Rural and small-town households that buy meat and garden produce in bulk need a chest freezer of about 300 L. It stands in a garage, cellar or utility room, often against a wall. Adults of all ages open it with one hand and load it with both. They must be able to see inside in a dark room, notice when the food is warming, let melt water out without bailing, and lock the lid against children. No key may stay behind in the open lock. Hanging baskets will follow as an accessory.

It is sold outside the EU, for earthed CEE 7 sockets. Repairers there are not equipped for flammable refrigerants.

The maker is a household-appliance factory with moulding, machining, foaming, extrusion, sheet-metal, coating, welding and heat-treatment shops, and tube bending from stock up to 6 m. The trade's usual suppliers provide castings, forgings, glass, rubber, springs, sintered, electrical and refrigeration parts.

| Item | Target or limit |
|---|---|
| Yearly volume | 100,000 |
| Net volume | at least 290 L |
| Length | at most 1,500 mm |
| Depth, lid shut, over all projections | at most 780 mm (doorway) |
| Height, lid shut | at most 1,000 mm (window sill) |
| Empty mass | at most 65 kg (two people) |
| Food load | 130 kg |
| Storage | -18 °C in rooms up to 32 °C |
| Supply | 230 V, 50 Hz, at most 250 W |
| Lifting the shut lid | at most 50 N at the handle |
| Lid opening | at least 65°, also against a wall |
| Lid balance | stays open from 45°, falls shut from 10° |
| Push on the fully open lid | 70 N at the handle |
| Duty | 10 openings a day for 12 years |
| Safety | IEC 60335-1 and 60335-2-24 |
| Factory cost | at most 170 EUR |

---

## What the numbers ask for

The food is 50 K colder than the warmest room. The 130 kg load is about 1.3 kN on the floor. Twelve years of use is about 44,000 lid cycles. The lid has two conflicting duties: it must stay up at 45°, yet press its own seal when shut.

## A cold box with room for a compressor

I make the box a sandwich: thin outer steel, thin inner aluminium, and polyurethane foam that insulates and bonds them. This saves a separate frame, which serves both mass and cost. The side walls hold 79.5 mm of foam, the floor 53.5 mm.

The compressor sits in a niche 234 mm wide and 215 mm high at the right end, and the tub steps over it. The step costs about 20 L. Up to the basket ledge the tub holds 1,169 × 449 × 617 mm less the step, or 303 L. The space up to the lid liner brings it to 325 L.

Heat leak is about 0.022 × (2.5/0.0795 + 0.65/0.0535 + 0.65/0.105) = 1.1 W/K, or 55 W at 50 K, before edge losses and the warm condenser. Even at 0.8 W of cooling per watt of input, a 180 W compressor moves 144 W.

| Choice | Alternative | Why it loses |
|---|---|---|
| Niche under a stepped tub | Machine space under the whole floor | At the 1,000 mm height limit it holds about 304 L: less food in a box 136 mm taller, with more steel |
| Condenser tube inside the shell | Finned condenser with a fan | Another motor to buy, and a dust trap in a garage |
| Plastic rim between shell and tub | Folded 0.5 mm steel rim | Over the same 146 mm path steel leaks about 30 W, ABS 0.6 W |
| Spring-balanced lid | Friction hinges | Holding the lid at 45° takes 20 Nm, which raises the lifting force from 43 to about 73 N |

## A lid that stays up and still seals

I estimate the lid at 9.4 kg, with its centre 0.31 m from the pivot: 28.4 Nm when shut. Each hinge has a compression spring on a rod. The rod pulls a pin that stands 17 mm from the pivot. Opening lengthens the lever from 11.3 to 16.8 mm at 42° while the spring relaxes.

- Shut: 2 × 892 N × 11.3 mm = 20.2 Nm. The remaining 8.2 Nm presses the gasket.
- At 45°: the springs give 20.0 Nm against 19.8 Nm of weight.
- Lifting: (28.4 − 20.2 + 2.5 Nm of friction) / 0.66 m = 16 N.

The spring has 5 mm wire and is 31 mm across, with 14 active coils. Its peak stress is 1.3 × 8 × 892 × 26 / (π × 5³) = 610 MPa.

At 80° the spring pin lands on shoulders of the hinge base. A 70 N push there puts about 1.8 kN on the pin. The base is screwed through the thin back into a 2 mm plate, and the wing into a 2.5 mm bracket.

The gasket is a soft bellows 20 mm high, squeezed by 4 mm. Slots in the hinge bases give 2 mm of adjustment up or down.

## Keeping the cold circuit simple

R134a suits repairers who cannot handle flammable gas. The evaporator makes five turns round the tub, 5 × 3.23 = 16.2 m. The condenser makes four turns inside the shell, 4 × 3.81 = 15.2 m, and its warmth discourages sweating. Both are zinc-coated steel tube, because copper over 31 m would strain the cost. Our bender takes 6 m, so each coil has three lengths and two brazed laps.

The tub is aluminium because it has to spread the cold between turns 72 mm apart. A capillary of 0.8 mm bore and about 2.5 m length feeds the evaporator. It is soldered to the suction line for 2 m, which cools the liquid and warms the returning gas.

## Lock, air, light and water

A quarter-turn lock swings a 2 mm cam through the rim into a keeper in the lid. The bought lock ejects its key when unlocked. Air enters the lock's room through the cam slot, outside the gasket, and a silicone flap lets it into the tub when suction holds the lid.

A 1.5 W LED with a tilt switch lights the tub. The thermostat senses the tub wall and has an alarm contact for a red light. Melt water leaves through a drain with a 12 mm mouth and a gutter to the front.

## Materials and processes at 100,000 a year

| Pieces | Material | Process and what it asks |
|---|---|---|
| Shell, back, lid skin | 0.5 mm galvanised steel, painted | Punched and folded, skin roll formed; one thickness, lapped edges |
| Bottom | 0.5 mm galvanised steel | Punched, folded; flanges for laps |
| Tub | 0.5 mm aluminium 3003 | Punched, folded; sealed laps |
| Rails, posts, brackets, hinge plates, bases and wings | Galvanised steel, 1.5 to 2.5 mm | Stamped; holes clear of bends |
| Top frame | ABS | Extruded, mitred, welded; one section |
| Gasket | TPE, 50 Shore A | Extruded, mitred, welded; one section |
| Lid liner | 1.3 mm polystyrene | Vacuum formed; draft, shallow flutes |
| Handle, covers, caps, panel, grille | ABS, flame-retardant for panel and grille | Injection moulded; thin walls, draft |
| Lamp cover; feet and spout | Polycarbonate; polypropylene | Injection moulded |
| Suction, discharge and capillary lines | Copper | Bent, brazed |
| Hinge pins, trunnions | Steel 23MnB4 | Cold headed, hardened, zinc coated |
| Spring cups and seats | Sintered steel | Pressed; straight walls |

Compressor, drier, thermostat, lights, lock, lamp holder, bulb, cord, glands, grommets and fasteners are bought.

## Foam decides the order

Everything behind the foam must be tested and in place first.

1. Rivet the posts into the shell; fit bottom, condenser and back.
2. Braze the evaporator to its lines, tape it to the tub, and fit the tub.
3. Fit lock, lock case and frame, then foam through the bottom.
4. Fit drier, compressor tray, rail and feet. Braze the last joints through the 490 × 186 mm service opening, then fit the controls.
5. Build and foam the lid; add lamp cover, handle and hinge wings.
6. Hang the lid, fit and set the springs, and fit the covers.
7. Evacuate, charge, and test for leaks and earthing. Close the grille.

## Check against the brief

| Target | Verdict |
|---|---|
| 100,000 a year | Processes chosen for it; line rates to be tested |
| 290 L | Met: 303 L to the ledge, 325 L to the liner |
| Length 1,500 mm | Met: 1,338 mm with the grille |
| Depth 780 mm | Met: 34 + 610 + 56 = 700 mm |
| Height 1,000 mm | Met: 864 mm |
| 65 kg | Estimated 56 kg; to be weighed |
| 130 kg of food | Floor foam sees about 3 kPa; whole cabinet to be tested |
| -18 °C at 32 °C | To be tested |
| 230 V, 250 W | Met by rating: 185 W. The CEE 7/4 plug fits earthed CEE 7/3 sockets but not CEE 7/5; it must become a CEE 7/7, which fits both |
| Lift 50 N | Worked at 16 N without suction; to be tested |
| Opening 65° | Met: 80° free, about 71° with the hinge covers touching a wall |
| Stays open from 45° | Worked: holds from about 30°, and rises to its stop above about 55°; to be tested |
| Falls shut from 10° | Worked: at 10° weight less springs gives 27.9 − 22.0 = 5.9 Nm against 2.5 Nm of friction, and the last millimetres ask 4.7 + 2.5 = 7.2 Nm of the lid's 8.2 Nm; to be tested |
| 70 N at the stop | Missed by estimate when empty and clear of a wall: 70 N × 1.48 m = 104 Nm tips it, and 56 kg × 9.81 × 0.18 m = 99 Nm holds it. The rear feet must move back. Pin load worked at 1.8 kN; strength of pins and screws still to be worked out, then tested |
| 44,000 cycles | To be tested |
| IEC 60335 | To be tested |
| 170 EUR | Not costed; served by the foam structure, steel coils, fanless condenser and shared extrusions |

**Known trade-offs**

- The gasket may take at most 8.2 − 2.5 = 5.7 Nm, or friction stops a slowly settling lid before it seals. In TPE of 60 Shore A, about 3.6 MPa stiff, it would need an estimated 6.8 Nm. I use 50 Shore A, about 2.5 MPa: 6.8 × 2.5 / 3.6 = 4.7 Nm. The 1 Nm left over sinks the lid's front about 1 mm deeper than drawn, but it is a small reserve, so closing still depends on the hinge setting. Samples have to show that the softer bellows seals where the lid bows.
- The cold liner bows the lid's middle up by an estimated 2 mm. That can leave only about 10% squeeze along the long sides, so first samples must be measured.
- Gasket and lock are foamed in and cannot be replaced alone.
- Seven brazed joints lie buried in foam, so they are leak-tested first. Four of them are splices in the steel coils, which are also zinc-painted.
- The compressor grommets have no sleeves; self-locking nuts hold them without squeezing.
- R134a rules out sale in the EU.

design.py (build123d, millimetres) builds the pieces and their assembly, and ends with product, the parts list, where each made piece names the folder of its shop programs. Its other words: bodies: what moves as one, the first standing still; joins: how the copies of a body hold; joints: a tree, each at 0 in the pose drawn; after: joints that move first; holds_by: the pair that keeps a setting, or hand, or load; loose: taken away before the rest moves; stops: copies that meet at the end of a range; loops: pins that close a linkage; springs: their two ends; cables: drawn only; order: each copy with the way it comes from, and how far; show: about six seconds of the product at work; bends: pressed aside as the other moves; in_place: wound, tied or threaded where it sits; carries: the load of its use; yearly: how many are made in a year; spec: the ratings, loads, sizes and flows of such a product. Part 1 of 3:

FILE: design.py
"""Chest freezer, 325 L. Cabinet and lid pieces are drawn about the middle of the floor, the lid shut."""
from functools import cache
from math import atan2, cos, degrees, hypot, radians, sin, tan

from build123d import *


# Cabinet
X, Y = 665, 305  # half the length, half the depth
BASE, RIM = 50, 800
SHEET, BEND = 0.5, 1.5
MID = SHEET / 2
SEAM, FLANGE, LAP = 20, 25, 14
NICHE_X, NICHE_Z = 430, 265
FILL_D, GROMMET_D = 24, 12  # foam inlets, pipe holes
FOAM_GRAMS = {"Cabinet foam": 7700, "Lid foam": 2560}  # rigid polyurethane of 35 kg/m3
VENT_Z, VENT_W, VENT_H = 165, 490, 186  # service opening in the right side
POST_Y, POST_Z, POST_W, POST_T = 278, (BASE + NICHE_Z) / 2, 48, 2  # corner posts of the niche
VENT_SCREWS = [(i * (POST_Y - 10), POST_Z + j * 60) for i in (1, -1) for j in (-1, 1)]
POST_RIVETS = [(i * (POST_Y + 14), POST_Z + j * 30) for i in (1, -1) for j in (-1, 1)]
CORD_AT, LEAD_AT, CASE_BOND = (615, 90), (590, 225), (654, VENT_Z)  # glands in the back, earth screw through its seam

# Top frame: (distance in from the outside, height)
FRAME = 2.5
RIM_W, STEP_Z, LEDGE_Z, LEDGE_W = 29, 762, 722, 90
FRAME_FACE = [(0, RIM), (RIM_W, RIM), (34, STEP_Z), (42, STEP_Z), (50, LEDGE_Z), (LEDGE_W, LEDGE_Z)]
FRAME_BACK = [(48, LEDGE_Z - FRAME), (40, STEP_Z - FRAME), (31.8, STEP_Z - FRAME), (26.8, RIM - FRAME)]
RIB_IN, RIB_H = 1.1, 6.5
FRAME_SCREWS, FRAME_SCREW_Z = (-433, -312), 785

# Tub
WALL, TUB_R, TUB_BEND = 80, 20, 0.5
TUB_X, TUB_Y = X - WALL, Y - WALL
TUB_FLOOR, TUB_STEP_X, TUB_STEP_Z, BEAD = 105, 375, 320, 4
SENSOR, SENSOR_Z, SENSOR_L = (520, -231.5), 365, 180  # well for the thermostat's sensor
DRAIN, DRAIN_D, DRAIN_BORE = (325, -170), 16, 12
SPOUT_SCREW = (DRAIN[0] + 20, DRAIN[1] - 50)

# Lid
OPEN, FULL = 42, 80
LID_Z, LID_TOP, CAP_W, TONGUE, RETURN = 816, 864, 15, 8, 15
LINER, LINER_EDGE, LINER_R, LINER_COVE = 1.3, 17, 8, 7
LINER_STEPS = [(35, LID_Z, 778, 19), (65, 778, 756, 20)]  # distance in, top, bottom, draft
LINER_Z = LINER_STEPS[-1][2]
FIELDS, FIELD_PITCH, ROWS, ROW_PITCH = 9, 131, 21, 21.6
FLUTE_L, FLUTE_W, FLUTE_DEPTH, GROOVE_W, GROOVE_DEPTH = 118, 21, 3.2, 16, 2  # shallow enough to form
PAD, PAD_L, PAD_W = (325, 140), 504, 82  # plain field for lamp and label
PAD_Z = LINER_Z + FLUTE_DEPTH
LAMP, LAMP_L, LAMP_W, LAMP_H = (190, PAD[1]), 196, 66, 21
WELL_L, WELL_W, WELL_H = 156, 50, 16
HOOK_HOLE, HOOK_X, HOOK_L, BARB = 12, LAMP_L / 2 - 5, 11, 0.7
HOLDER_X, HOLDER_PEG = LAMP[0] + 40, 8
LID_LEAD, LID_BOND, LID_FILL = (520, 840), (480, 840), (0, 840)  # holes in the rear edge
HANDLE_L, HANDLE_OUT, HANDLE_H, HANDLE_Z, GRIP_W = 324, 34, 30, 838, 136
HANDLE_SCREW_X, HANDLE_SCREW_OUT = 80, 13
HANDLE_WALL, HANDLE_BRACKET_T, BRACKET_SCREW_UP = 2.5, 2, 2
GASKET_OUT, GASKET_IN, GASKET_Z = 11.5, 30, RIM - 4  # its squeeze takes up the bow of the cold lid
GASKET_WALL, GASKET_FOLD, GASKET_FOOT = 0.6, 6.5, 1.2  # 50 Shore A: a harder one keeps the lid from settling

# Lock
LOCK_X, LOCK_Z, LOCK_D, LOCK_FLATS = -102, 776, 19, 16
BEZEL_W, BEZEL_H, BEZEL_OUT, BEZEL_SHIFT = 66, 40, 8, 6
CAM_IN, CAM_T, CAM_SQUARE = 8, 2, 7
CAM_Y = -Y + CAM_IN + CAM_T / 2
PLATE = 1.5
VALVE_X, VALVE_PEG_Z, VALVE_PORT_Z = LOCK_X + BEZEL_SHIFT, 793, 780

# Control panel
PANEL_X, PANEL_Z, PANEL_W, PANEL_H, PANEL_OUT, PANEL_LOW = 550, 185, 200, 120, 10, 4
CONTROL_Z, DIAL_X, LIGHTS_X, LIGHT_D = 208, 495, (531, 561, 591), 6
DIAL_SEAT = 5
PANEL_SCREWS = [(PANEL_X + s * 82, 230) for s in (-1, 1)]
PLASTIC = 2

# Hinges, about the pivot
HINGE_X, PIVOT_OUT, PIVOT_Z = 592, 28, 826
HINGE_T, BASE_W, WING_W, COVER_W = 2, 39, 44.2, 56
PIN_D, TRUNNION_D, ROD_D, PLAY = 8, 14, 8, 0.2
CRANK, CRANK_SHUT = 17, 47  # spring pin: radius, and degrees above the rear
TRUNNION = (9, -105)
BASE_SCREWS = [(x, z) for x in (-9, 9) for z in (-48, -85)]
BASE_FLOAT = 4  # slots that set the gasket's squeeze
WING_THREAD, WING_SCREWS = 5, [(x, z) for x in (-9, 9) for z in (22, 1)]
COVER_END, COVER_SCREWS = -270, [(x, -140) for x in (-37, 37)]
HINGE_PLATE_Z, HINGE_PLATE_W, HINGE_PLATE_H, PLATE_RIVETS = -106, 100, 140, [(x, -50) for x in (-40, 40)]
BRACKET_W, BRACKET_L, BRACKET_T, BRACKET_RIVETS = 96, 160, 2.5, [(x, 13) for x in (-37, 37)]
ROD_L, ROD_THREAD, NUT_AT, CUP_T, SADDLE = 254, 60, 237, 4, 1
SPRING_WIRE, SPRING_D, SPRING_COILS, SPRING_FREE = 5, 31, 14, 140  # the pair balances the 9.4 kg lid at about 42 degrees

# Refrigerant circuit
EVAPORATOR_D, EVAPORATOR_WALL, CONDENSER_D, CONDENSER_WALL = 8, 0.8, 5, 0.7
LINE_D, LINE_WALL, CAPILLARY_D, CAPILLARY_WALL, LOOP_D, LOOP_WALL = 6.35, 0.6, 2, 0.6, 8, 0.8
SOCKET = 10  # lap of a brazed joint
EVAPORATOR_CUTS, CONDENSER_CUTS = (9, 15), (7, 13)  # legs at which the bender's 6 m lengths meet
EVAPORATOR_MIDDLE, CONDENSER_MIDDLE = (9.5, 0.7), (6.35, 0.6)  # the middle length slips over its neighbours
COLD_X, SUCTION_Y, INLET_Y, RISER_Y, COLD_Z = 612, 35, 5, 110, 600
CAPILLARY_X = COLD_X + (LINE_D + CAPILLARY_D) / 2
EXCHANGER_Y, EXCHANGER_Z, EXCHANGER_PITCH, EXCHANGER_PASSES, EXCHANGER_R = (-250, 80), 548, 39, 7, 13
WARM_X, TAIL_Y, CAPILLARY_Y, LIQUID_Y, HOT_Y, WARM_Z = 628, -10, -35, -70, -105, 185
PIPE_HOLES = [(COLD_X, TAIL_Y), (CAPILLARY_X, CAPILLARY_Y), (WARM_X, LIQUID_Y), (WARM_X, HOT_Y), SENSOR]
COMPRESSOR, MOUNT_X, MOUNT_Y, MOUNT_H = (530, 165), 101.6, 165, 13  # standard feet, 6.5 x 4 inch
STUB_X, STUB_Y, STUB_Z, DRIER_L = 25, 40, 205, 100

# Underframe
TRAY_X, TRAY_W, RAIL_W, FOOT_X, FOOT_Y = 520, 280, 60, 630, 245
RAIL_Z, RAIL_SCREW_Y = BASE - PLATE, Y - 17
RAIL_SCREWS = [(x, s * RAIL_SCREW_Y) for x in (-FOOT_X, TRAY_X - 115, FOOT_X) for s in (-1, 1)]
MOUNTS = [(COMPRESSOR[0] + i * MOUNT_X / 2, COMPRESSOR[1] + j * MOUNT_Y / 2) for i in (-1, 1) for j in (-1, 1)]
FEET = [(i * FOOT_X, j * FOOT_Y) for i in (-1, 1) for j in (-1, 1)]
SHEET_NUTS = [*RAIL_SCREWS[:4], SPOUT_SCREW]
BLOCK, EARTH = (622, 30), (625, 85)

PILOT = {2.9: 2.3, 4.2: 3.3, 4.8: 3.8}  # for tapping screws
CLEAR = {2.9: 3.2, 4: 4.5, 4.2: 4.5, 4.8: 5.2, 5: 5.5}
RIVET_HOLE, TOOTHED = 3.1, 0.8  # the latter: a toothed washer's thickness
UP = (Align.CENTER, Align.CENTER, Align.MIN)
DOWN = (Align.CENTER, Align.CENTER, Align.MAX)
FRONT, REAR, RIGHT = Plane.XZ.offset(Y), Plane.XZ.offset(-Y), Plane.YZ.offset(X)


def spring_pin(opening):
    """Where the spring pin stands from the pivot, (y, z)."""
    return CRANK * cos(radians(CRANK_SHUT - opening)), CRANK * sin(radians(CRANK_SHUT - opening))


def facing(point, way):
    return Plane(point, x_dir=(0, 1, 0) if way[0] else (1, 0, 0), z_dir=way).location


def on_frame(x, z):
    """The plane of the frame's upper inside wall, on the front rail."""
    (u0, z0), (u1, z1) = FRAME_FACE[1:3]
    return Plane((x, -Y + u0 + (u1 - u0) * (z0 - z) / (z0 - z1), z), x_dir=(-1, 0, 0), z_dir=(0, z0 - z1, u1 - u0))


def folded(plane, corners, start, end, t=SHEET, r=BEND):
    """Sheet bent square along a middle line on the plane, from start to end along its normal."""
    corners = [Vector(c) for c in corners]
    with BuildPart() as strip:
        with BuildSketch(plane.offset(start)):
            with BuildLine():
                last = corners[0]
                for a, b, c in zip(corners, corners[1:], corners[2:]):
                    leg = Line(last, b + (a - b).normalized() * (r + t / 2))
                    last = TangentArc(leg @ 1, b + (c - b).normalized() * (r + t / 2), tangent=b - a) @ 1
                Line(last, corners[-1])
            trace(line_width=t)
        extrude(amount=end - start, dir=plane.z_dir)
    return strip.part


def holes(plane, places, d, reach=5):
    """Punches through the wall that lies at the plane."""
    with BuildPart() as punches:
        with BuildSketch(plane):
            with Locations(*places):
                Circle(d / 2)
        extrude(amount=reach, both=True)
    return punches.part


def turned(profile, arc=360):
    """(radius, z) points revolved about z."""
    with BuildPart() as body:
        with BuildSketch(Plane.XZ):
            Polygon(profile, align=None)
        revolve(axis=Axis.Z, revolution_arc=arc)
    return body.part


def mitred(section, length):
    """A length of profile along x, its outside at y = 0, mitred at 45 degrees."""
    with BuildPart() as rail:
        with BuildSketch(Plane.YZ):
            add(section)
        extrude(amount=length / 2, both=True)
        for s in (-1, 1):
            split(bisect_by=Plane((s * length / 2, 0, 0), z_dir=(-s, -1, 0)))
    return rail.part


def tube(corners, radius, d, wall=0, square=False):
    with BuildPart() as run:
        with BuildLine() as path:
            FilletPolyline(corners, radius=radius)
        with BuildSketch(Plane(corners[0], z_dir=Vector(corners[1]) - Vector(corners[0]))):
            Rectangle(d, d) if square else Circle(d / 2)
            if wall:
                Circle(d / 2 - wall, mode=Mode.SUBTRACT)
        sweep(path=path.wire())
    return run.part


# ---- Cabinet

def lock_hole(play=0.2):
    """The double-D hole of a 19 mm cam lock."""
    with BuildSketch() as hole:
        Circle((LOCK_D + play) / 2)
        Rectangle(LOCK_FLATS + play, 2 * LOCK_D, mode=Mode.INTERSECT)
    return hole.sketch


@cache
def make_shell():
    x, y, rear = X - MID, Y - MID, Y - SHEET - MID
    with BuildPart() as shell:
        add(folded(Plane.XY, [(SEAM - X, rear), (-x, rear), (-x, -y), (x, -y), (x, rear), (X - SEAM, rear)], BASE + SHEET + BEND,
                   RIM - FRAME))
        add(folded(Plane.YZ, [(-y, BASE + LAP), (-y, BASE + MID), (FLANGE - Y, BASE + MID)], 4 - X, X - 4))
        for s in (-1, 1):
            add(folded(Plane.XZ, [(s * x, BASE + LAP), (s * x, BASE + MID), (s * (X - FLANGE), BASE + MID)], FLANGE + 1 - Y,
                       Y - FLANGE - 1))
        with BuildSketch(FRONT):
            with Locations((LOCK_X, LOCK_Z)):
                add(lock_hole())
            with Locations((PANEL_X - 5, CONTROL_Z - 5)):
                Rectangle(140, 60)
        with BuildSketch(RIGHT):
            with Locations((0, VENT_Z)):
                Rectangle(VENT_W, VENT_H)
        extrude(amount=2, both=True, mode=Mode.SUBTRACT)
        add(holes(FRONT, PANEL_SCREWS, CLEAR[2.9]), mode=Mode.SUBTRACT)
        add([holes(RIGHT, VENT_SCREWS, CLEAR[4.2]), holes(RIGHT, POST_RIVETS, RIVET_HOLE), holes(REAR, [CASE_BOND], CLEAR[4])],
            mode=Mode.SUBTRACT)
        add(holes(Plane.XY.offset(BASE), RAIL_SCREWS[::2], CLEAR[4.2]), mode=Mode.SUBTRACT)
    return shell.part


def at_hinges(places):
    return [(s * HINGE_X + x, PIVOT_Z + z) for s in (-1, 1) for x, z in places]


@cache
def make_back():
    with BuildPart() as back:
        with Locations((0, Y - MID, BASE + SHEET + BEND)):
            Box(2 * X - 6, SHEET, RIM - FRAME - BASE - SHEET - BEND, align=UP)
        add(folded(Plane.YZ, [(Y - MID, BASE + LAP), (Y - MID, BASE + MID), (Y - FLANGE, BASE + MID)], SEAM + 2 - X, X - SEAM - 2))
        with BuildSketch(REAR):
            with Locations((COMPRESSOR[0] - 15, VENT_Z)):
                with GridLocations(12, 60, 9, 3):
                    SlotOverall(48, 5, rotation=90)
        extrude(amount=2, both=True, mode=Mode.SUBTRACT)
        for places, d in [(at_hinges(BASE_SCREWS), CLEAR[4.8]), (at_hinges(COVER_SCREWS), CLEAR[4.2]),
                          (at_hinges(PLATE_RIVETS), RIVET_HOLE), ([CASE_BOND], CLEAR[4]), ([CORD_AT], 16.2), ([LEAD_AT], 12.2)]:
            add(holes(REAR, places, d), mode=Mode.SUBTRACT)
        add(holes(Plane.XY.offset(BASE), RAIL_SCREWS[1::2], CLEAR[4.2]), mode=Mode.SUBTRACT)
    return back.part


@cache
def make_bottom():
    low, riser, roof = BASE + SHEET + MID, NICHE_X + MID, NICHE_Z - MID
    x, y, edge = X - SHEET - MID, Y - SHEET - MID, Y - 2 * SHEET - BEND
    with BuildPart() as bottom:
        add(folded(Plane.XZ, [(2.5 - X, low), (riser, low), (riser, roof), (X - 2 * SHEET - BEND, roof)], -edge, edge))
        add(folded(Plane.XZ, [(x - LAP, roof), (x, roof), (x, roof + LAP)], 10 - Y, Y - 10))
        for s in (-1, 1):
            add(folded(Plane.YZ, [(s * (y - LAP), low), (s * y, low), (s * y, low + LAP)], SEAM + 2 - X, NICHE_X - LAP - 4))
            add(folded(Plane.XY, [(riser, s * (y - LAP)), (riser, s * y), (riser - LAP, s * y)], BASE + 8, NICHE_Z - 8))
            add(folded(Plane.YZ, [(s * (y - LAP), roof), (s * y, roof), (s * y, roof + LAP)], NICHE_X + 8, X - SEAM - 2))
        add(holes(Plane.XY.offset(roof), PIPE_HOLES, GROMMET_D), mode=Mode.SUBTRACT)
        for places, d in ([(0, 0)], FILL_D), ([DRAIN], DRAIN_D - 1.6), ([*SHEET_NUTS, *FEET[:2]], 8):
            add(holes(Plane.XY.offset(low), places, d), mode=Mode.SUBTRACT)
    return bottom.part


@cache
def make_tub_wall():
    x, y, lap = TUB_X - MID, TUB_Y - MID, TUB_Y - SHEET - MID - 0.05
    with BuildPart() as wall:
        add(folded(Plane.XY, [(LAP, -y), (-x, -y), (-x, y), (x, y), (x, -lap), (0, -lap)], TUB_FLOOR + TUB_BEND, LEDGE_Z - FRAME, r=TUB_R))
        with Locations((TUB_STEP_X - TUB_BEND, 0, TUB_STEP_Z + TUB_BEND)):
            Box(X, 2 * Y, RIM, align=(Align.MIN, Align.CENTER, Align.MAX), mode=Mode.SUBTRACT)
    return wall.part


@cache
def make_tub_floor():
    low, riser, step, r = TUB_FLOOR - MID, TUB_STEP_X + MID, TUB_STEP_Z - MID, TUB_BEND
    x, y, straight = TUB_X + MID, TUB_Y + MID, TUB_X - TUB_R - 1
    with BuildPart() as floor:
        add(folded(Plane.XZ, [(r - TUB_X, low), (riser, low), (riser, step), (TUB_X - r, step)], r - TUB_Y, TUB_Y - r, r=r))
        for s, z in (-1, low), (1, step):
            add(folded(Plane.XZ, [(s * (x - LAP), z), (s * x, z), (s * x, z + LAP)], TUB_R + 1 - TUB_Y, TUB_Y - TUB_R - 1, r=r))
            for level, start, end in (low, -straight, TUB_STEP_X - LAP - 4), (step, TUB_STEP_X + 6, straight):
                add(folded(Plane.YZ, [(s * (y - LAP), level), (s * y, level), (s * y, level + LAP)], start, end, r=r))
            add(folded(Plane.XY, [(riser, s * (y - LAP)), (riser, s * y), (riser - LAP, s * y)], low + 6, step - 6, r=r))
        add(holes(Plane.XY.offset(low), [DRAIN], DRAIN_BORE + 2), mode=Mode.SUBTRACT)
    return floor.part


def make_tub_seal():  # a bead of sealant all round the floor and over the step
    low, riser, step = TUB_FLOOR + BEAD / 2, TUB_STEP_X - BEAD / 2, TUB_STEP_Z + BEAD / 2
    with BuildPart() as bead:
        with BuildSketch():
            RectangleRounded(2 * (TUB_X - SHEET), 2 * (TUB_Y - SHEET), TUB_R)
            offset(amount=-BEAD, mode=Mode.SUBTRACT)
        extrude(amount=RIM)
        add(folded(Plane.XZ, [(-X, low), (riser, low), (riser, step), (X, step)], -Y, Y, BEAD, TUB_BEND), mode=Mode.INTERSECT)
        add([make_tub_wall(), make_tub_floor()], mode=Mode.SUBTRACT)
    return bead.part


def frame_section():
    under, top = LEDGE_Z - FRAME, RIM - FRAME
    with BuildSketch() as section:
        Polygon(*FRAME_FACE, (LEDGE_W, under), *FRAME_BACK, (0, top), align=None)
        for u, z, h in (RIB_IN, top, RIB_H), (WALL - FRAME, under, 10), (LEDGE_W - FRAME, under, 4):  # ribs at shell and tub, drip lip
            with Locations((u, z)):
                Rectangle(FRAME, h, align=(Align.MIN, Align.MAX))
        fillet([v for v in section.vertices() if (round(v.X), round(v.Y)) in FRAME_FACE], 1.5)
    return section.sketch


def make_frame_end():
    return mitred(frame_section(), 2 * Y)


def make_frame_rear():
    with BuildPart() as rail:
        add(mitred(frame_section(), 2 * X).moved(Pos(0, -Y)))
        for x in FRAME_SCREWS:
            add(holes(on_frame(-x, FRAME_SCREW_Z), [(0, 0)], PILOT[4.2]), mode=Mode.SUBTRACT)
    return rail.part


FRAME_SLOT, FRAME_SLOT_L, SLOT_W = (LOCK_X + 20, CAM_Y), 58, 4
VALVE_HOLES = [(VALVE_PEG_Z, 4), (VALVE_PORT_Z, 8)]


def make_frame_front():
    with BuildPart() as rail:
        add(mitred(frame_section(), 2 * X).moved(Pos(0, -Y)))
        with BuildSketch(Plane.XY.offset(RIM)):
            with Locations(FRAME_SLOT):
                SlotOverall(FRAME_SLOT_L, SLOT_W)
        extrude(amount=-FRAME, mode=Mode.SUBTRACT)
        for z, d in VALVE_HOLES:
            add(holes(on_frame(VALVE_X, z), [(0, 0)], d, 3), mode=Mode.SUBTRACT)
    return rail.part


SIDES = [Rot(Z=a) * Pos(0, -(X if a % 180 else Y)) for a in (0, 90, 180, 270)]  # front, right, rear, left


def make_hinge_plate():
    with BuildPart() as plate:
        with BuildSketch(Plane.XZ.offset(PIVOT_OUT + SHEET)):
            with Locations((0, HINGE_PLATE_Z)):
                RectangleRounded(HINGE_PLATE_W, HINGE_PLATE_H, 4)
            for places, d in (BASE_SCREWS, PILOT[4.8]), (COVER_SCREWS, PILOT[4.2]), (PLATE_RIVETS, RIVET_HOLE):
                with Locations(*places):
                    Circle(d / 2, mode=Mode.SUBTRACT)
        extrude(amount=HINGE_T)
    return plate.part


def make_post():  # stands on the tray under the niche's roof, and takes the screws of tray and grille
    x, z, tab = X - SHEET - POST_T / 2, POST_Z - BASE - SHEET - POST_T / 2, FOOT_X - 10
    with BuildPart() as post:
        add(folded(Plane.XZ, [(tab, -z), (x, -z), (x, z), (tab, z)], -POST_Y - POST_W / 2, POST_W / 2 - POST_Y, POST_T, POST_T))
        for places, d in (VENT_SCREWS[:2], PILOT[4.2]), (POST_RIVETS[:2], RIVET_HOLE):
            add(holes(RIGHT, [(y, height - POST_Z) for y, height in places], d), mode=Mode.SUBTRACT)
        add(holes(Plane.XY, RAIL_SCREWS[-1:], PILOT[4.2], POST_Z), mode=Mode.SUBTRACT)
    return post.part


def channel(centre, width):
    x, z = width / 2 - PLATE / 2, RAIL_Z + PLATE / 2
    return folded(Plane.XZ, [(centre - x, z - 12), (centre - x, z), (centre + x, z), (centre + x, z - 12)], 9 - Y, Y - 9, PLATE)


def make_foot_rail():
    with BuildPart() as rail:
        add(channel(-FOOT_X, RAIL_W))
        for places, d in (RAIL_SCREWS[:2], CLEAR[4.2]), (FEET[:2], PILOT[4.8]):
            add(holes(Plane.XY.offset(BASE), places, d), mode=Mode.SUBTRACT)
    return rail.part


def make_compressor_tray():
    with BuildPart() as tray:
        add(channel(TRAY_X, TRAY_W))
        for places, d in (RAIL_SCREWS[2:], CLEAR[4.2]), (FEET[2:], PILOT[4.8]), (MOUNTS, 6), ([EARTH], 4), ([BLOCK], PILOT[2.9]):
            add(holes(Plane.XY.offset(BASE), places, d), mode=Mode.SUBTRACT)
    return tray.part

def make_foot():
    with BuildPart() as foot:
        add(turned([(16, 0), (19, 0), (17, RAIL_Z), (CLEAR[4.8] / 2, RAIL_Z), (CLEAR[4.8] / 2, RAIL_Z - 3), (14.1, RAIL_Z - 3)]))
        fillet(foot.edges().filter_by(GeomType.CIRCLE).filter_by(lambda e: 14 < e.radius < 17.5 and e.center().Z > 1), 1.5)
    return foot.part


def grille_field(inset=0):
    with BuildPart() as field:
        with BuildSketch():
            RectangleRounded(VENT_W - 2 * inset, VENT_H - 2 * inset, 10 - inset)
        extrude(amount=8 - inset, taper=15)
    return field.part

def make_grille():  # the niche's service cover, slotted beside the compressor
    with BuildPart() as grille:
        with BuildSketch():
            RectangleRounded(2 * POST_Y + 6, VENT_H + 24, 8)
        extrude(amount=2.5, taper=5)
        add(grille_field())
        add(grille_field(2.5), mode=Mode.SUBTRACT)
        with BuildSketch():
            with Locations((COMPRESSOR[1] - 35, 0)):
                with GridLocations(68, 11, 3, 14):
                    SlotOverall(62, 5)
            with Locations(*[(y, z - VENT_Z) for y, z in VENT_SCREWS]):
                Circle(CLEAR[4.2] / 2)
        extrude(amount=10, mode=Mode.SUBTRACT)
    return grille.part


def make_drain():
    top, r, bore = TUB_FLOOR - SHEET, DRAIN_D / 2, DRAIN_BORE / 2
    return turned([(bore - 1.1, BASE - 3), (r - 1.1, BASE - 3), (r, top - 2), (18, top - 2), (18, top), (bore, top)])


def make_drain_plug():
    r = DRAIN_BORE / 2
    return turned([(0, -12), (r - 0.8, -12), (r + 0.2, -9), (r + 0.2, 0), (13, 0), (13, 2.5), (3, 3), (3, 12), (0, 12)])


SPOUT_W, SPOUT_H = 20, 12


def spout_body(inset=0):
    """The gutter under the drain, falling 1 degree to the front."""
    with BuildPart() as body:
        with BuildSketch(Plane.XY.offset(BASE)):
            with Locations((DRAIN[0], DRAIN[1] + 12 - inset)):
                Rectangle(SPOUT_W - 2 * inset, Y + DRAIN[1] + 11, align=(Align.CENTER, Align.MAX))
        extrude(amount=-SPOUT_H, taper=5)
        split(bisect_by=Plane((0, -Y, BASE - SPOUT_H + inset), z_dir=(0, -tan(radians(1)), 1)))
    return body.part


def make_spout():
    with BuildPart() as spout:
        add(spout_body())
        with BuildSketch(Plane.XY.offset(BASE + SHEET)):
            with Locations((SPOUT_SCREW[0] - 3, SPOUT_SCREW[1])):
                RectangleRounded(18, 16, 1)
            with Locations(SPOUT_SCREW):
                Circle(CLEAR[4.2] / 2, mode=Mode.SUBTRACT)
        extrude(amount=-2.5)
        add(spout_body(PLASTIC), mode=Mode.SUBTRACT)
    return spout.part


# ---- Refrigerant circuit: (corners, bend radius, diameter, wall)

def spiral(a, b, top, pitch, turns, cuts, thin, thick):
    """Corners of a coil on walls at a and b, after an inlet of three corners; its thick middle length stands further off."""
    signs = [(1, -1), (-1, -1), (-1, 1), (1, 1)] * turns
    offs = [(thick if cuts[0] <= k + 3 <= cuts[1] + 1 else thin) / 2 for k in range(len(signs))]
    return [(i * (a + off), j * (b + off), top - k * pitch / 4) for k, ((i, j), off) in enumerate(zip(signs, offs))]


def evaporator_run():
    """Its outlet rises to the top again, and so holds liquid back from the compressor."""
    coil = spiral(TUB_X, TUB_Y, 690, 72, 5, EVAPORATOR_CUTS, EVAPORATOR_D, EVAPORATOR_MIDDLE[0])
    x, top, low = coil[0][0], coil[0][2], coil[-1][2]
    inlet = [(CAPILLARY_X, INLET_Y, COLD_Z), (CAPILLARY_X, INLET_Y, top), (x, -140, top)]
    outlet = [(x, 180, low), (COLD_X, RISER_Y, low), (COLD_X, RISER_Y, top), (COLD_X, SUCTION_Y, top), (COLD_X, SUCTION_Y, COLD_Z)]
    return inlet + coil + outlet, TUB_R + SHEET + EVAPORATOR_D / 2, EVAPORATOR_D, EVAPORATOR_WALL


def condenser_run():
    coil = [(x, -y, z) for x, y, z in spiral(X - SHEET, Y - SHEET, 640, 90, 4, CONDENSER_CUTS, -CONDENSER_D, -CONDENSER_MIDDLE[0])]
    x, top, low = coil[0][0], coil[0][2], coil[-1][2]
    inlet = [(WARM_X, HOT_Y, WARM_Z), (WARM_X, HOT_Y, top), (x, 20, top)]
    outlet = [(x, -130, low), (WARM_X, LIQUID_Y, low), (WARM_X, LIQUID_Y, WARM_Z)]
    return inlet + coil + outlet, 25, CONDENSER_D, CONDENSER_WALL


def exchanger(x, start, end):
    """Level passes down the right wall, from y = start to y = end, along which the suction line cools the capillary."""
    turns = [start, *[EXCHANGER_Y[k % 2] for k in range(EXCHANGER_PASSES - 1)], end]
    return [(x, y, EXCHANGER_Z - k * EXCHANGER_PITCH) for k in range(EXCHANGER_PASSES) for y in turns[k:k + 2]]


def suction_run():
    corners = [(COLD_X, SUCTION_Y, COLD_Z + SOCKET), *exchanger(COLD_X, SUCTION_Y, TAIL_Y), (COLD_X, TAIL_Y, WARM_Z)]
    return corners, EXCHANGER_R, LINE_D, LINE_WALL


def capillary_run():
    outlet, low = WARM_Z + 2 * SOCKET - DRIER_L, 72
    tail = [(CAPILLARY_X, CAPILLARY_Y, low), (WARM_X, LIQUID_Y, low), (WARM_X, LIQUID_Y, outlet)]
    corners = [(CAPILLARY_X, INLET_Y, COLD_Z - SOCKET), *exchanger(CAPILLARY_X, INLET_Y, CAPILLARY_Y), *tail]
    return corners, EXCHANGER_R, CAPILLARY_D, CAPILLARY_WALL


def loop_run(stub, tail, low, *tube_sizes):
    """From a stub of the compressor to a tail beside the service opening; it takes up the compressor's shake."""
    x, (_, y), top = COMPRESSOR[0] + stub, tail, NICHE_Z - 17
    corners = [(x, STUB_Y, STUB_Z - SOCKET), (x, STUB_Y, top), (x, y, top), (x, y, low), (*tail, low), (*tail, WARM_Z + SOCKET)]
    return corners, 16, *tube_sizes


SUCTION_LOOP = loop_run(STUB_X, (COLD_X, TAIL_Y), 110, LOOP_D, LOOP_WALL)
DISCHARGE = loop_run(-STUB_X, (WARM_X, HOT_Y), 125, LINE_D, LINE_WALL)
WELL_Y = 0.05 + SHEET - TUB_Y - CONDENSER_D / 2  # on the inner lap of the tub's front
SENSOR_WELL = [(*SENSOR, NICHE_Z - 12), (SENSOR[0], WELL_Y, SENSOR_Z), (SENSOR[0] - SENSOR_L, WELL_Y, SENSOR_Z)], 25, CONDENSER_D, 0.5


def meeting(run, leg):
    """Where two lengths of a run meet; z points downstream."""
    a, b = map(Vector, run[0][leg:leg + 2])
    return Plane(a + 0.6 * (b - a), z_dir=b - a).location


def lengths(run, cuts, middle):
    """The run in three lengths that lap each other."""
    corners, radius, *thin = run
    (a, b), (c, d) = [[tuple((meeting(run, leg) * Pos(Z=s * SOCKET / 2)).position) for s in (1, -1)] for leg in cuts]
    i, j = (leg + 1 for leg in cuts)
    return [(corners[:i] + [a], radius, *thin), ([b] + corners[i:j] + [c], radius, *middle), ([d] + corners[j:], radius, *thin)]


EVAPORATOR = lengths(evaporator_run(), EVAPORATOR_CUTS, EVAPORATOR_MIDDLE)
CONDENSER = lengths(condenser_run(), CONDENSER_CUTS, CONDENSER_MIDDLE)


def make_evaporator_top():
    return tube(*EVAPORATOR[0])


def make_evaporator_middle():
    return tube(*EVAPORATOR[1])


def make_evaporator_bottom():
    return tube(*EVAPORATOR[2])


def make_condenser_top():
    return tube(*CONDENSER[0])


def make_condenser_middle():
    return tube(*CONDENSER[1])


def make_condenser_bottom():
    return tube(*CONDENSER[2])


def make_suction_line():
    return tube(*suction_run())


def make_suction_loop():
    return tube(*SUCTION_LOOP)


def make_discharge_line():
    return tube(*DISCHARGE)


def make_sensor_well():  # the tape that holds it on the tub shuts its end
    return tube(*SENSOR_WELL)


def make_capillary():
    return tube(*capillary_run())


def make_reducer():
    r, bore = LINE_D / 2, CAPILLARY_D / 2 + 0.05
    return turned([(r, SOCKET), (r, -3), (bore + 0.6, -8), (bore + 0.6, -2 * SOCKET), (bore, -2 * SOCKET), (bore, -8), (r - 0.6, -3),
                   (r - 0.6, SOCKET)])


def make_drier():
    inlet, outlet = CONDENSER_D / 2 + 0.05, CAPILLARY_D / 2 + 0.05
    bore = [(outlet, -DRIER_L), (outlet, 14 - DRIER_L), (8.8, 22 - DRIER_L), (8.8, -22), (inlet, -14), (inlet, 0)]
    return turned(bore + [(r + 0.7, z) for r, z in reversed(bore)])


CORD_ENTRY = (92, 0, 47)  # under the compressor's terminal cover


def make_compressor():
    """About the middle of its feet, on the tray."""
    with BuildPart() as can:
        with BuildSketch(Plane.XY.offset(MOUNT_H + 3)):
            SlotOverall(180, 128, rotation=90)
        extrude(amount=168)
        fillet(can.edges().filter_by(lambda e: not e.geom_type == GeomType.LINE or abs((e % 0).Z) < 0.5), 40)
        with BuildSketch(Plane.XY.offset(100)):
            SlotOverall(183, 131, rotation=90)
        extrude(amount=6)
        with BuildSketch(Plane.XY.offset(MOUNT_H)):
            RectangleRounded(MOUNT_X + 28, MOUNT_Y + 28, 14)
            with GridLocations(MOUNT_X, MOUNT_Y, 2, 2):
                Circle(8, mode=Mode.SUBTRACT)
        extrude(amount=3)
        with Locations((82, 0, CORD_ENTRY[2])):  # closed cover over terminals, starter and overload protector
            Box(52, 60, 56, align=UP)
        with Locations(CORD_ENTRY):
            Cylinder(5, 14, align=UP, mode=Mode.SUBTRACT)
        y, top = STUB_Y - COMPRESSOR[1], STUB_Z - BASE
        for x, line in (-STUB_X, LINE_D), (STUB_X, LOOP_D):
            add(tube([(x, -70, 115), (x, y, 115), (x, y, top)], 16, line + 1.6, 0.75))
        add(tube([(0, 70, 125), (0, 106, 125), (0, 106, top)], 12, LINE_D))  # charging tube, sealed
    return can.part


def make_mount():
    return turned([(3.1, 0), (13, 0), (13, MOUNT_H), (8, MOUNT_H), (8, MOUNT_H + 3), (10, MOUNT_H + 3), (9, MOUNT_H + 7),
                   (3.1, MOUNT_H + 7)])


# ---- Lock and relief valve

CASE_X, CASE_W = LOCK_X + 19, 76


def lock_room(inset=0):
    """Between the shell and the frame's inside wall."""
    (u1, z1), (u0, z0) = FRAME_BACK[2:]
    with BuildPart() as room:
        with BuildSketch(Plane.XY.offset(z0)):
            with Locations((CASE_X, -Y)):
                Rectangle(CASE_W - 2 * inset, 100)
        extrude(amount=z1 + inset - z0, taper=1)
        with BuildSketch(Plane.YZ):
            Polygon((SHEET - Y, z1), (u1 - Y, z1), (u0 - Y, z0), (4.2 - Y, z0), (4 - Y, z0 - RIB_H), (1 - Y, z0 - RIB_H),
                    (SHEET - Y, z1 + 2.5), align=None)
        extrude(amount=X, both=True, mode=Mode.INTERSECT)
    return room.part


def make_lock_case():  # keeps the foam from the cam
    with BuildPart() as case:
        add(lock_room())
        add(lock_room(PLASTIC), mode=Mode.SUBTRACT)
    return case.part


def bezel_body(inset=0):
    with BuildPart() as body:
        with BuildSketch():
            with Locations((BEZEL_SHIFT, 0)):
                RectangleRounded(BEZEL_W - 2 * inset, BEZEL_H - 2 * inset, 6 - inset)
        extrude(amount=BEZEL_OUT - inset, taper=15)
        fillet(body.edges().group_by(Axis.Z)[-1], 2.5 - inset)
    return body.part


def make_lock_bezel():
    with BuildPart() as bezel:
        add(bezel_body())
        add(bezel_body(PLASTIC), mode=Mode.SUBTRACT)
        Cone(11.3, 11.5, BEZEL_OUT - PLASTIC, align=UP)
        extrude(lock_hole(0.5), amount=BEZEL_OUT, taper=0.6, mode=Mode.SUBTRACT)
    return bezel.part


def make_lock_barrel():
    with BuildPart() as barrel:
        extrude(lock_hole(0).moved(Pos(Z=1 - CAM_IN)), amount=BEZEL_OUT + CAM_IN - 1)
        with Locations((0, 0, BEZEL_OUT)):
            Cone(11.5, 10, 2, align=UP)
        Cylinder(6.6, 50, mode=Mode.SUBTRACT)
    return barrel.part


def make_lock_plug():
    with BuildPart() as plug:
        add(turned([(0, -CAM_IN), (7.5, -CAM_IN), (7.5, 0.9 - CAM_IN), (6.5, 0.9 - CAM_IN), (6.5, BEZEL_OUT + 2.1), (7.5, BEZEL_OUT + 2.1),
                    (7.5, BEZEL_OUT + 2.7), (0, BEZEL_OUT + 2.7)]))
        with Locations((0, 0, -CAM_IN)):
            Box(CAM_SQUARE, CAM_SQUARE, CAM_T - 0.2, align=DOWN)
            Cylinder(2, 14, mode=Mode.SUBTRACT)
        with Locations((0, 0, BEZEL_OUT + 3)):  # keyway
            Box(2, 8, 9, align=DOWN, mode=Mode.SUBTRACT)
    return plug.part


def make_lock_cam():
    """Drawn unlocked: a quarter turn lifts its nose over the keeper."""
    catch = LID_Z + SHEET + PLATE + 0.5 - LOCK_Z
    with BuildPart() as cam:
        with BuildSketch() as outline:
            Polygon((0, -6), (catch + 7, -6), (catch + 7, 14), (catch + 3, 14), (catch, 9.5), (catch, 6), (0, 6), align=None)
            Circle(9)
            fillet(outline.vertices().filter_by(lambda v: v.X > 1), 1)
            Rectangle(CAM_SQUARE + 0.1, CAM_SQUARE + 0.1, mode=Mode.SUBTRACT)
        extrude(amount=CAM_T)
    return cam.part


def make_relief_flap():
    """Suction in the tub lifts it off the port in the frame, and lets air in from the lock case."""
    with BuildPart() as flap:
        with BuildSketch():
            with Locations((0, -7)):
                RectangleRounded(24, 26, 3)
        extrude(amount=1.2)
        with BuildSketch():
            with Locations((0, 1.5)):
                RectangleRounded(24, 9, 3)
        extrude(amount=4.5)
        add(turned([(0, 0), (2, 0), (2, -FRAME), (2.6, -FRAME), (1.2, -FRAME - 3), (0, -FRAME - 3)]))
    return flap.part


# ---- Controls, drawn on the cabinet's front

def panel_body(inset=0):
    with BuildPart() as body:
        with BuildSketch():
            RectangleRounded(PANEL_W - 2 * inset, PANEL_H - 2 * inset, 12 - inset)
        extrude(amount=PANEL_OUT + 1, taper=10)
        split(bisect_by=Plane((0, PANEL_H / 2, PANEL_OUT - inset), z_dir=(0, PANEL_OUT - PANEL_LOW, -PANEL_H)))
        with BuildSketch(Plane.XY.offset(1)):
            with Locations(((DIAL_X + LIGHTS_X[-1]) / 2 - PANEL_X, CONTROL_Z - PANEL_Z)):
                SlotCenterToCenter(LIGHTS_X[-1] - DIAL_X, 42 - 2 * inset)
        extrude(amount=PANEL_OUT - 1 - inset, taper=15)
    return body.part


def make_control_panel():
    dial, seat = (DIAL_X - PANEL_X, CONTROL_Z - PANEL_Z), PANEL_OUT - DIAL_SEAT
    with BuildPart() as panel:
        add(panel_body())
        add(panel_body(PLASTIC), mode=Mode.SUBTRACT)
        with Locations((*dial, seat)):
            with Locations((0, 0, -PLASTIC)):
                Cone(15.8, 16, DIAL_SEAT, align=UP)
            Cone(13.8, 14, DIAL_SEAT, align=UP, mode=Mode.SUBTRACT)
            Cylinder(5.1, 2 * DIAL_SEAT, mode=Mode.SUBTRACT)
            with Locations((0, 16, DIAL_SEAT)):  # index for the dial
                Box(0.8, 3, 0.8, mode=Mode.SUBTRACT)
        with Locations(*[(x - PANEL_X, dial[1], PANEL_OUT) for x in LIGHTS_X]):
            Cylinder((LIGHT_D + PLAY) / 2, 3 * PLASTIC, mode=Mode.SUBTRACT)
        with Locations(*[(x - PANEL_X, z - PANEL_Z) for x, z in PANEL_SCREWS]):
            Cone(2.9, 3.1, 8, align=UP)
            Cylinder(PILOT[2.9] / 2, 7, align=UP, mode=Mode.SUBTRACT)
    return panel.part


DIAL_H, SPINDLE_D, SPINDLE_FLAT = 10, 6, 4.6  # standard thermostat spindle


def spindle_section(tight=0):
    with BuildSketch() as section:
        Circle((SPINDLE_D - tight) / 2)
        with Locations((0, SPINDLE_FLAT - SPINDLE_D / 2)):
            Rectangle(SPINDLE_D, SPINDLE_D, align=(Align.CENTER, Align.MIN), mode=Mode.SUBTRACT)
    return section.sketch


def make_dial():
    """About its seat in the panel."""
    with BuildPart() as dial:
        add(turned([(11.3, 1), (13, 1), (12.6, DIAL_H + 1), (12, DIAL_H + 1.5), (0, DIAL_H + 1.5), (0, 5.8), (4.4, 5.8), (4.6, DIAL_H),
                    (11, DIAL_H)]))
        extrude(spindle_section(0.08).moved(Pos(Z=DIAL_H)), amount=-DIAL_H, mode=Mode.SUBTRACT)
        with BuildSketch(Plane.XY.offset(DIAL_H + 1.5)):
            SlotOverall(15, 2.4, rotation=90)
        extrude(amount=3, taper=3)
        with Locations((0, 0, DIAL_H + 1.5)):
            with PolarLocations(10, 7, -45, 270, endpoint=True):
                Box(3, 0.7, 0.6, mode=Mode.SUBTRACT)
    return dial.part


def make_thermostat():
    with BuildPart() as body:
        with Locations((0, 0, -PLASTIC)):
            Cylinder(5, PLASTIC + 5.2, align=UP)
            Cylinder(10, 4, align=DOWN)
        with Locations((0, -4, -PLASTIC - 4)):
            Box(32, 42, 32, align=DOWN)
        with Locations((0, -4, -PLASTIC - 36)):  # live, compressor, alarm and earth tabs
            with GridLocations(0, 10, 1, 4):
                Box(6.3, 0.8, 8, align=DOWN)
        with Locations((0, 0, -12)):
            Cylinder(SPINDLE_D / 2 + 0.05, 20, align=UP, mode=Mode.SUBTRACT)
    return body.part


def make_spindle():
    with BuildPart() as spindle:
        with Locations((0, 0, -12)):
            Cylinder(SPINDLE_D / 2, 17.5, align=UP)
        extrude(spindle_section(), amount=DIAL_H)
    return spindle.part


def make_light():
    with BuildPart() as light:
        add(turned([(0, -26), (LIGHT_D / 2, -26), (LIGHT_D / 2, 0), (4, 0), (3.5, 1.2), (0, 1.8)]))
        with Locations((0, 0, -26)):
            with GridLocations(0, 4, 1, 2):
                Box(2.8, 0.5, 6, align=DOWN)
    return light.part


def make_terminal_block():
    with BuildPart() as block:
        Box(20, 50, 14, align=UP)
        Cylinder(CLEAR[2.9] / 2, 14, align=UP, mode=Mode.SUBTRACT)
        with Locations((0, 0, 5)):
            Cylinder(3.5, 9, align=UP, mode=Mode.SUBTRACT)
    return block.part


# ---- Lid

KEEPER_SLOT, KEEPER_SLOT_L, KEEPER_SLOT_W = (LOCK_X + 13.5, CAM_Y), 40, 6
BRACKET_SCREWS = [(s * HANDLE_SCREW_X, HANDLE_Z + BRACKET_SCREW_UP) for s in (-1, 1)]


def cam_slot():
    with BuildPart() as slot:
        with Locations((*KEEPER_SLOT, LID_Z)):
            Box(KEEPER_SLOT_L, KEEPER_SLOT_W, 8)
    return slot.part


@cache
def make_lid_skin():
    y, low, top = Y - MID, LID_Z + MID, LID_TOP - MID
    with BuildPart() as skin:
        add(folded(Plane.YZ, [(RETURN - Y, low), (-y, low), (-y, top), (y, top), (y, low), (Y - RETURN, low)], CAP_W - X, X - CAP_W))
        add(holes(FRONT, BRACKET_SCREWS, CLEAR[4.2]), mode=Mode.SUBTRACT)
        for places, d in [(at_hinges(WING_SCREWS), CLEAR[WING_THREAD]), (at_hinges(BRACKET_RIVETS), RIVET_HOLE), ([LID_LEAD], 12.2),
                          ([LID_BOND], CLEAR[4]), ([LID_FILL], FILL_D)]:
            add(holes(REAR, places, d), mode=Mode.SUBTRACT)
        add(cam_slot(), mode=Mode.SUBTRACT)
    return skin.part


CAPS = [facing((s * (X - CAP_W), 0, (LID_Z + LID_TOP) / 2), (s, 0, 0)) * Rot(Z=90 - 90 * s) for s in (-1, 1)]


def cap_room():
    with BuildPart() as room:
        with BuildSketch(Plane.XY.offset(-TONGUE)):
            RectangleRounded(2 * Y - 4.6, LID_TOP - LID_Z - 4.6, 1.5)
        extrude(amount=TONGUE + CAP_W - 2.5, taper=0.6)
    return room.part


def make_end_cap():
    height = LID_TOP - LID_Z
    with BuildPart() as cap:
        with BuildSketch():
            RectangleRounded(2 * Y, height, BEND + SHEET)
        extrude(amount=CAP_W, taper=0.6)
        fillet(cap.edges().group_by(Axis.Z)[-1], 1.5)
        with BuildSketch():  # tongue inside the skin
            RectangleRounded(2 * (Y - SHEET), height - 2 * SHEET, BEND)
        extrude(amount=-TONGUE, taper=0.6)
        with BuildSketch():
            with Locations((0, -height / 2)):
                Rectangle(2 * (Y - RETURN + 2), 10)
        extrude(amount=-TONGUE, taper=-1, mode=Mode.SUBTRACT)
        add(cap_room(), mode=Mode.SUBTRACT)
    return cap.part


def flute(length, width, depth, t):
    """A round-ended flute along x, two arcs a side, sunk into the face z = t."""
    slope = 2 * atan2(depth + 0.1, width / 2)
    r, end = width / 4 / sin(slope), (length - width) / 2
    with BuildSketch(Plane.YZ.offset(end)) as half:
        with BuildLine():
            hollow = JernArc((0, depth + t), (1, 0), r + t, -degrees(slope))
            edge = JernArc(hollow @ 1, hollow % 1, r - t, degrees(slope))
            Polyline(edge @ 1, (width / 2, t - 6), (0, t - 6), hollow @ 0)
        make_face()
    with BuildPart() as tool:
        revolve(half.sketch, Axis((end, 0, 0), (0, 0, -1)), 180)
        extrude(half.sketch, amount=2 * end, dir=(-1, 0, 0))
        add(tool.part, rotation=(0, 0, 180))
    return tool.part


def pocket(centre, z, length, width, depth, t, draft):
    with BuildPart() as room:
        with BuildSketch(Plane.XY.offset(z + t)):
            with Locations(centre):
                grown = t * tan(radians(45 - draft / 2))
                RectangleRounded(length + 2 * grown, width + 2 * grown, 20 + grown)
        extrude(amount=depth, taper=draft)
        fillet(room.edges().group_by(Axis.Z)[-1], LINER_COVE + t)
    return room.part


def rim(body, z):
    """The edges round the opening in the flat face at that height."""
    return body.faces().filter_by(Plane.XY).filter_by_position(Axis.Z, z - 0.1, z + 0.1)[0].inner_wires()[0].edges()

@cache
def liner_body(t=0):
    """All that lies over the liner's face, or with t over its foam side, up to the top of the gasket's foot."""
    with BuildPart() as body:
        with BuildSketch(Plane.XY.offset(LID_Z + t)):
            Rectangle(2 * (X - LINER_EDGE), 2 * (Y - LINER_EDGE))
        extrude(amount=LINER + GASKET_FOOT - t)
        for inset, top, low, draft in LINER_STEPS:
            inset += t * tan(radians(45 - draft / 2))
            with BuildPart() as step:
                with BuildSketch(Plane.XY.offset(top + t)):
                    Rectangle(2 * (X - inset), 2 * (Y - inset))
                extrude(amount=low - top, taper=draft)
                fillet(step.edges().filter_by(lambda e: e.center().Z < top), LINER_R - t)
            fillet(rim(body, top + t), LINER_COVE + t)
        fields = [(i - (FIELDS - 1) / 2) * FIELD_PITCH for i in range(FIELDS)]
        rows = [(j - (ROWS - 1) / 2) * ROW_PITCH for j in range(ROWS)]
        plain = lambda x, y: abs(x - PAD[0]) < PAD_L / 2 and abs(y - PAD[1]) < PAD_W / 2 or x == fields[0] and y in rows[-3:]
        for centre, z, *size, draft in (PAD, LINER_Z, PAD_L, PAD_W, FLUTE_DEPTH, 65), (LAMP, PAD_Z, WELL_L, WELL_W, WELL_H, 30):
            add(pocket(centre, z, *size, t, draft), mode=Mode.SUBTRACT)
            fillet(rim(body, z + t), LINER_R - t)
        with Locations(*[(x + FIELD_PITCH / 2, 0, LINER_Z) for x in fields[:-1]]):
            add(flute(2 * Y, GROOVE_W, GROOVE_DEPTH, t), rotation=(0, 0, 90), mode=Mode.SUBTRACT)
        with Locations(*[(x, y, LINER_Z) for x in fields for y in rows if not plain(x, y)]):
            add(flute(FLUTE_L, FLUTE_W, FLUTE_DEPTH, t), mode=Mode.SUBTRACT)
    return body.part


LID_LEAD_RUN = [(LID_LEAD[0], Y + 5, LID_LEAD[1]), (LID_LEAD[0], LAMP[1], LID_LEAD[1]), (HOLDER_X, LAMP[1], LID_LEAD[1]),
                (HOLDER_X, LAMP[1], PAD_Z + WELL_H + 6)]
LINER_HOLES = [(LAMP[0] - HOOK_X, PAD_Z, HOOK_HOLE), (LAMP[0] + HOOK_X, PAD_Z, HOOK_HOLE), (HOLDER_X, PAD_Z + WELL_H, HOLDER_PEG + 0.2)]


def make_liner():
    with BuildPart() as liner:
        add(liner_body())
        add(liner_body(LINER), mode=Mode.SUBTRACT)
        for x, z, d in LINER_HOLES:
            add(holes(Plane.XY.offset(z), [(x, LAMP[1])], d, 2), mode=Mode.SUBTRACT)
    return liner.part


GASKET_TOP = LID_Z + LINER + GASKET_FOOT


def gasket_section():
    """Soft bellows of two folds a side, and a foot that takes the liner's edge; measured from its outside."""
    w = GASKET_IN - GASKET_OUT
    with BuildSketch() as section:
        with BuildSketch() as bulb:
            folds = [(GASKET_FOLD * (k % 2), LID_Z - 1.5 - 3 * k) for k in range(5)]
            side = [(0, LID_Z), *folds, (0, GASKET_Z + 2), (3, GASKET_Z)]
            Polygon(side + [(w - u, z) for u, z in reversed(side)], align=None)
        offset(amount=-GASKET_WALL, kind=Kind.INTERSECTION, mode=Mode.SUBTRACT)
        a, b = RETURN - 0.25 - GASKET_OUT, LINER_EDGE - GASKET_OUT  # squeezed between skin and liner
        Polygon((a, LID_Z), (b, LID_Z), (b, LID_Z + LINER), (b + 6, LID_Z + LINER), (b + 6, GASKET_TOP), (a, GASKET_TOP), align=None)
    return section.sketch


def make_gasket_long():
    return mitred(gasket_section(), 2 * (X - GASKET_OUT))


def make_gasket_short():
    return mitred(gasket_section(), 2 * (Y - GASKET_OUT))


def make_keeper():  # also takes the screws of the handle's brackets
    y, z = SHEET + PLATE / 2 - Y, LID_Z + SHEET + PLATE / 2
    with BuildPart() as keeper:
        add(folded(Plane.YZ, [(y, HANDLE_Z + 12), (y, z), (RETURN - Y, z)], LOCK_X - 22, HANDLE_SCREW_X + 14, PLATE))
        add(holes(FRONT, BRACKET_SCREWS, PILOT[4.2]), mode=Mode.SUBTRACT)
        add(cam_slot(), mode=Mode.SUBTRACT)
    return keeper.part


CAM_CAP, HOOK_CAP, CAP_WALL = (60, 10.4, 12.6), (17, 17, 6.5), 1.2  # keep the foam from the cam and from the lamp cover's hooks
CAM_CAP_AT = Pos(LOCK_X + 9, CAM_Y, LID_Z + SHEET + PLATE)
HOOK_CAPS = [Pos(x, LAMP[1], z + LINER) for x, z, _ in LINER_HOLES[:2]]


def foam_cap_body(length, width, height, inset=0):
    with BuildPart() as body:
        with BuildSketch():
            RectangleRounded(length - 2 * inset, width - 2 * inset, 3 - inset)
        extrude(amount=height - inset, taper=2)
        fillet(body.edges().group_by(Axis.Z)[-1], 1.8 - inset)
    return body.part


def make_cam_cap():
    return foam_cap_body(*CAM_CAP) - foam_cap_body(*CAM_CAP, CAP_WALL)


def make_hook_cap():
    return foam_cap_body(*HOOK_CAP) - foam_cap_body(*HOOK_CAP, CAP_WALL)


def make_lid_bracket():  # about the pivot
    y, z = -PIVOT_OUT - SHEET - BRACKET_T / 2, LID_TOP - PIVOT_Z - SHEET - BRACKET_T / 2
    with BuildPart() as bracket:
        add(folded(Plane.YZ, [(y, -7), (y, z), (y - BRACKET_L, z)], -BRACKET_W / 2, BRACKET_W / 2, BRACKET_T, BRACKET_T))
        for places, d in (WING_SCREWS, WING_THREAD), (BRACKET_RIVETS, RIVET_HOLE):
            add(holes(Plane.XZ.offset(PIVOT_OUT), places, d), mode=Mode.SUBTRACT)
    return bracket.part


def handle_body(inset=0):
    """An arch on the lid's front edge; z points away from the lid."""
    land = 2.5
    radius = (HANDLE_L**2 / 4 + (HANDLE_OUT - land) ** 2) / (2 * (HANDLE_OUT - land))
    with BuildPart() as body:
        with BuildSketch():
            RectangleRounded(HANDLE_L - 3 * inset, HANDLE_H - 2 * inset, 4 - inset)
        extrude(amount=HANDLE_OUT + 1, taper=1)
        with Locations((0, 0, HANDLE_OUT - radius)):
            Cylinder(radius - inset, 2 * HANDLE_H, rotation=(90, 0, 0), mode=Mode.INTERSECT)
        if not inset:
            fillet(body.faces().sort_by(Axis.Z)[-1].edges(), 1.5)
    return body.part


def make_handle():
    with BuildPart() as ribs:
        with BuildSketch(Plane.XY.offset(HANDLE_OUT)):
            with GridLocations(GRIP_W + 2, 0, 2, 1):
                Rectangle(2, 2 * HANDLE_H)
        extrude(amount=-HANDLE_OUT, taper=0.6)
        add(handle_body(1), mode=Mode.INTERSECT)
    with BuildPart() as handle:
        add(handle_body())
        add(handle_body(HANDLE_WALL), mode=Mode.SUBTRACT)
        with BuildPart(mode=Mode.SUBTRACT):  # finger opening underneath
            add(handle_body(HANDLE_WALL).moved(Pos(Y=-10)))
            with BuildSketch():
                Rectangle(GRIP_W - 0.5, 3 * HANDLE_H)
            extrude(amount=HANDLE_OUT, taper=1, mode=Mode.INTERSECT)
        with BuildSketch():
            with Locations((LOCK_X, -HANDLE_H / 2)):
                Rectangle(20, 8)
        extrude(amount=10, taper=2, mode=Mode.SUBTRACT)
        add(ribs.part)
        add(holes(Plane.XZ.offset(HANDLE_H / 2), [(s * HANDLE_SCREW_X, HANDLE_SCREW_OUT) for s in (-1, 1)], CLEAR[4.2]), mode=Mode.SUBTRACT)
    return handle.part


def make_handle_bracket():  # inside the handle, which is screwed to it from below
    t = HANDLE_BRACKET_T
    floor = HANDLE_WALL + 0.33 + t / 2 - HANDLE_H / 2
    with BuildPart() as bracket:
        add(folded(Plane.YZ, [(10, t / 2), (floor, t / 2), (floor, 19)], -8, 8, t, t))
        add([holes(Plane.XY, [(0, BRACKET_SCREW_UP)], CLEAR[4.2]), holes(Plane.XZ.offset(-floor), [(0, HANDLE_SCREW_OUT)], PILOT[4.2])],
            mode=Mode.SUBTRACT)
    return bracket.part


def lamp_cover_body(inset=0):
    with BuildPart() as body:
        with BuildSketch():
            Rectangle(LAMP_L - 2 * inset, LAMP_W - 2 * inset)
        extrude(amount=LAMP_H - inset, taper=12)
        fillet(body.edges().filter_by(lambda e: e.center().Z > 1), 9 - inset)
        Box(2 * LAMP_L, LAMP_W - 0.6, 3 * LAMP_H, mode=Mode.INTERSECT)  # land for the gate
    return body.part


def make_lamp_cover():
    r, crest = HOOK_HOLE / 2 - 0.1, -LINER - BARB  # the barb slopes both ways, so a pull lets it go
    hook = turned([(r - 1.8, 3), (r - 0.1, 3), (r, -LINER), (r + BARB, crest), (r - 0.4, crest - 2.6), (r - 1.4, crest - 2.6)], 60)
    with BuildPart() as cover:
        add(lamp_cover_body())
        add(lamp_cover_body(1.6), mode=Mode.SUBTRACT)
        with BuildSketch():  # slits that free a spring arm in each end
            with GridLocations(2 * HOOK_X, 8.6, 2, 2):
                Rectangle(14, 1.6)
        extrude(amount=HOOK_L, taper=1, mode=Mode.SUBTRACT)
        with PolarLocations(HOOK_X, 2):
            add(hook, rotation=(0, 0, -30))
        with Locations((20, LAMP_W / 2, 0)):  # finger notch
            Box(100, 12, 2 * (FLUTE_DEPTH + 3), mode=Mode.SUBTRACT)
    return cover.part
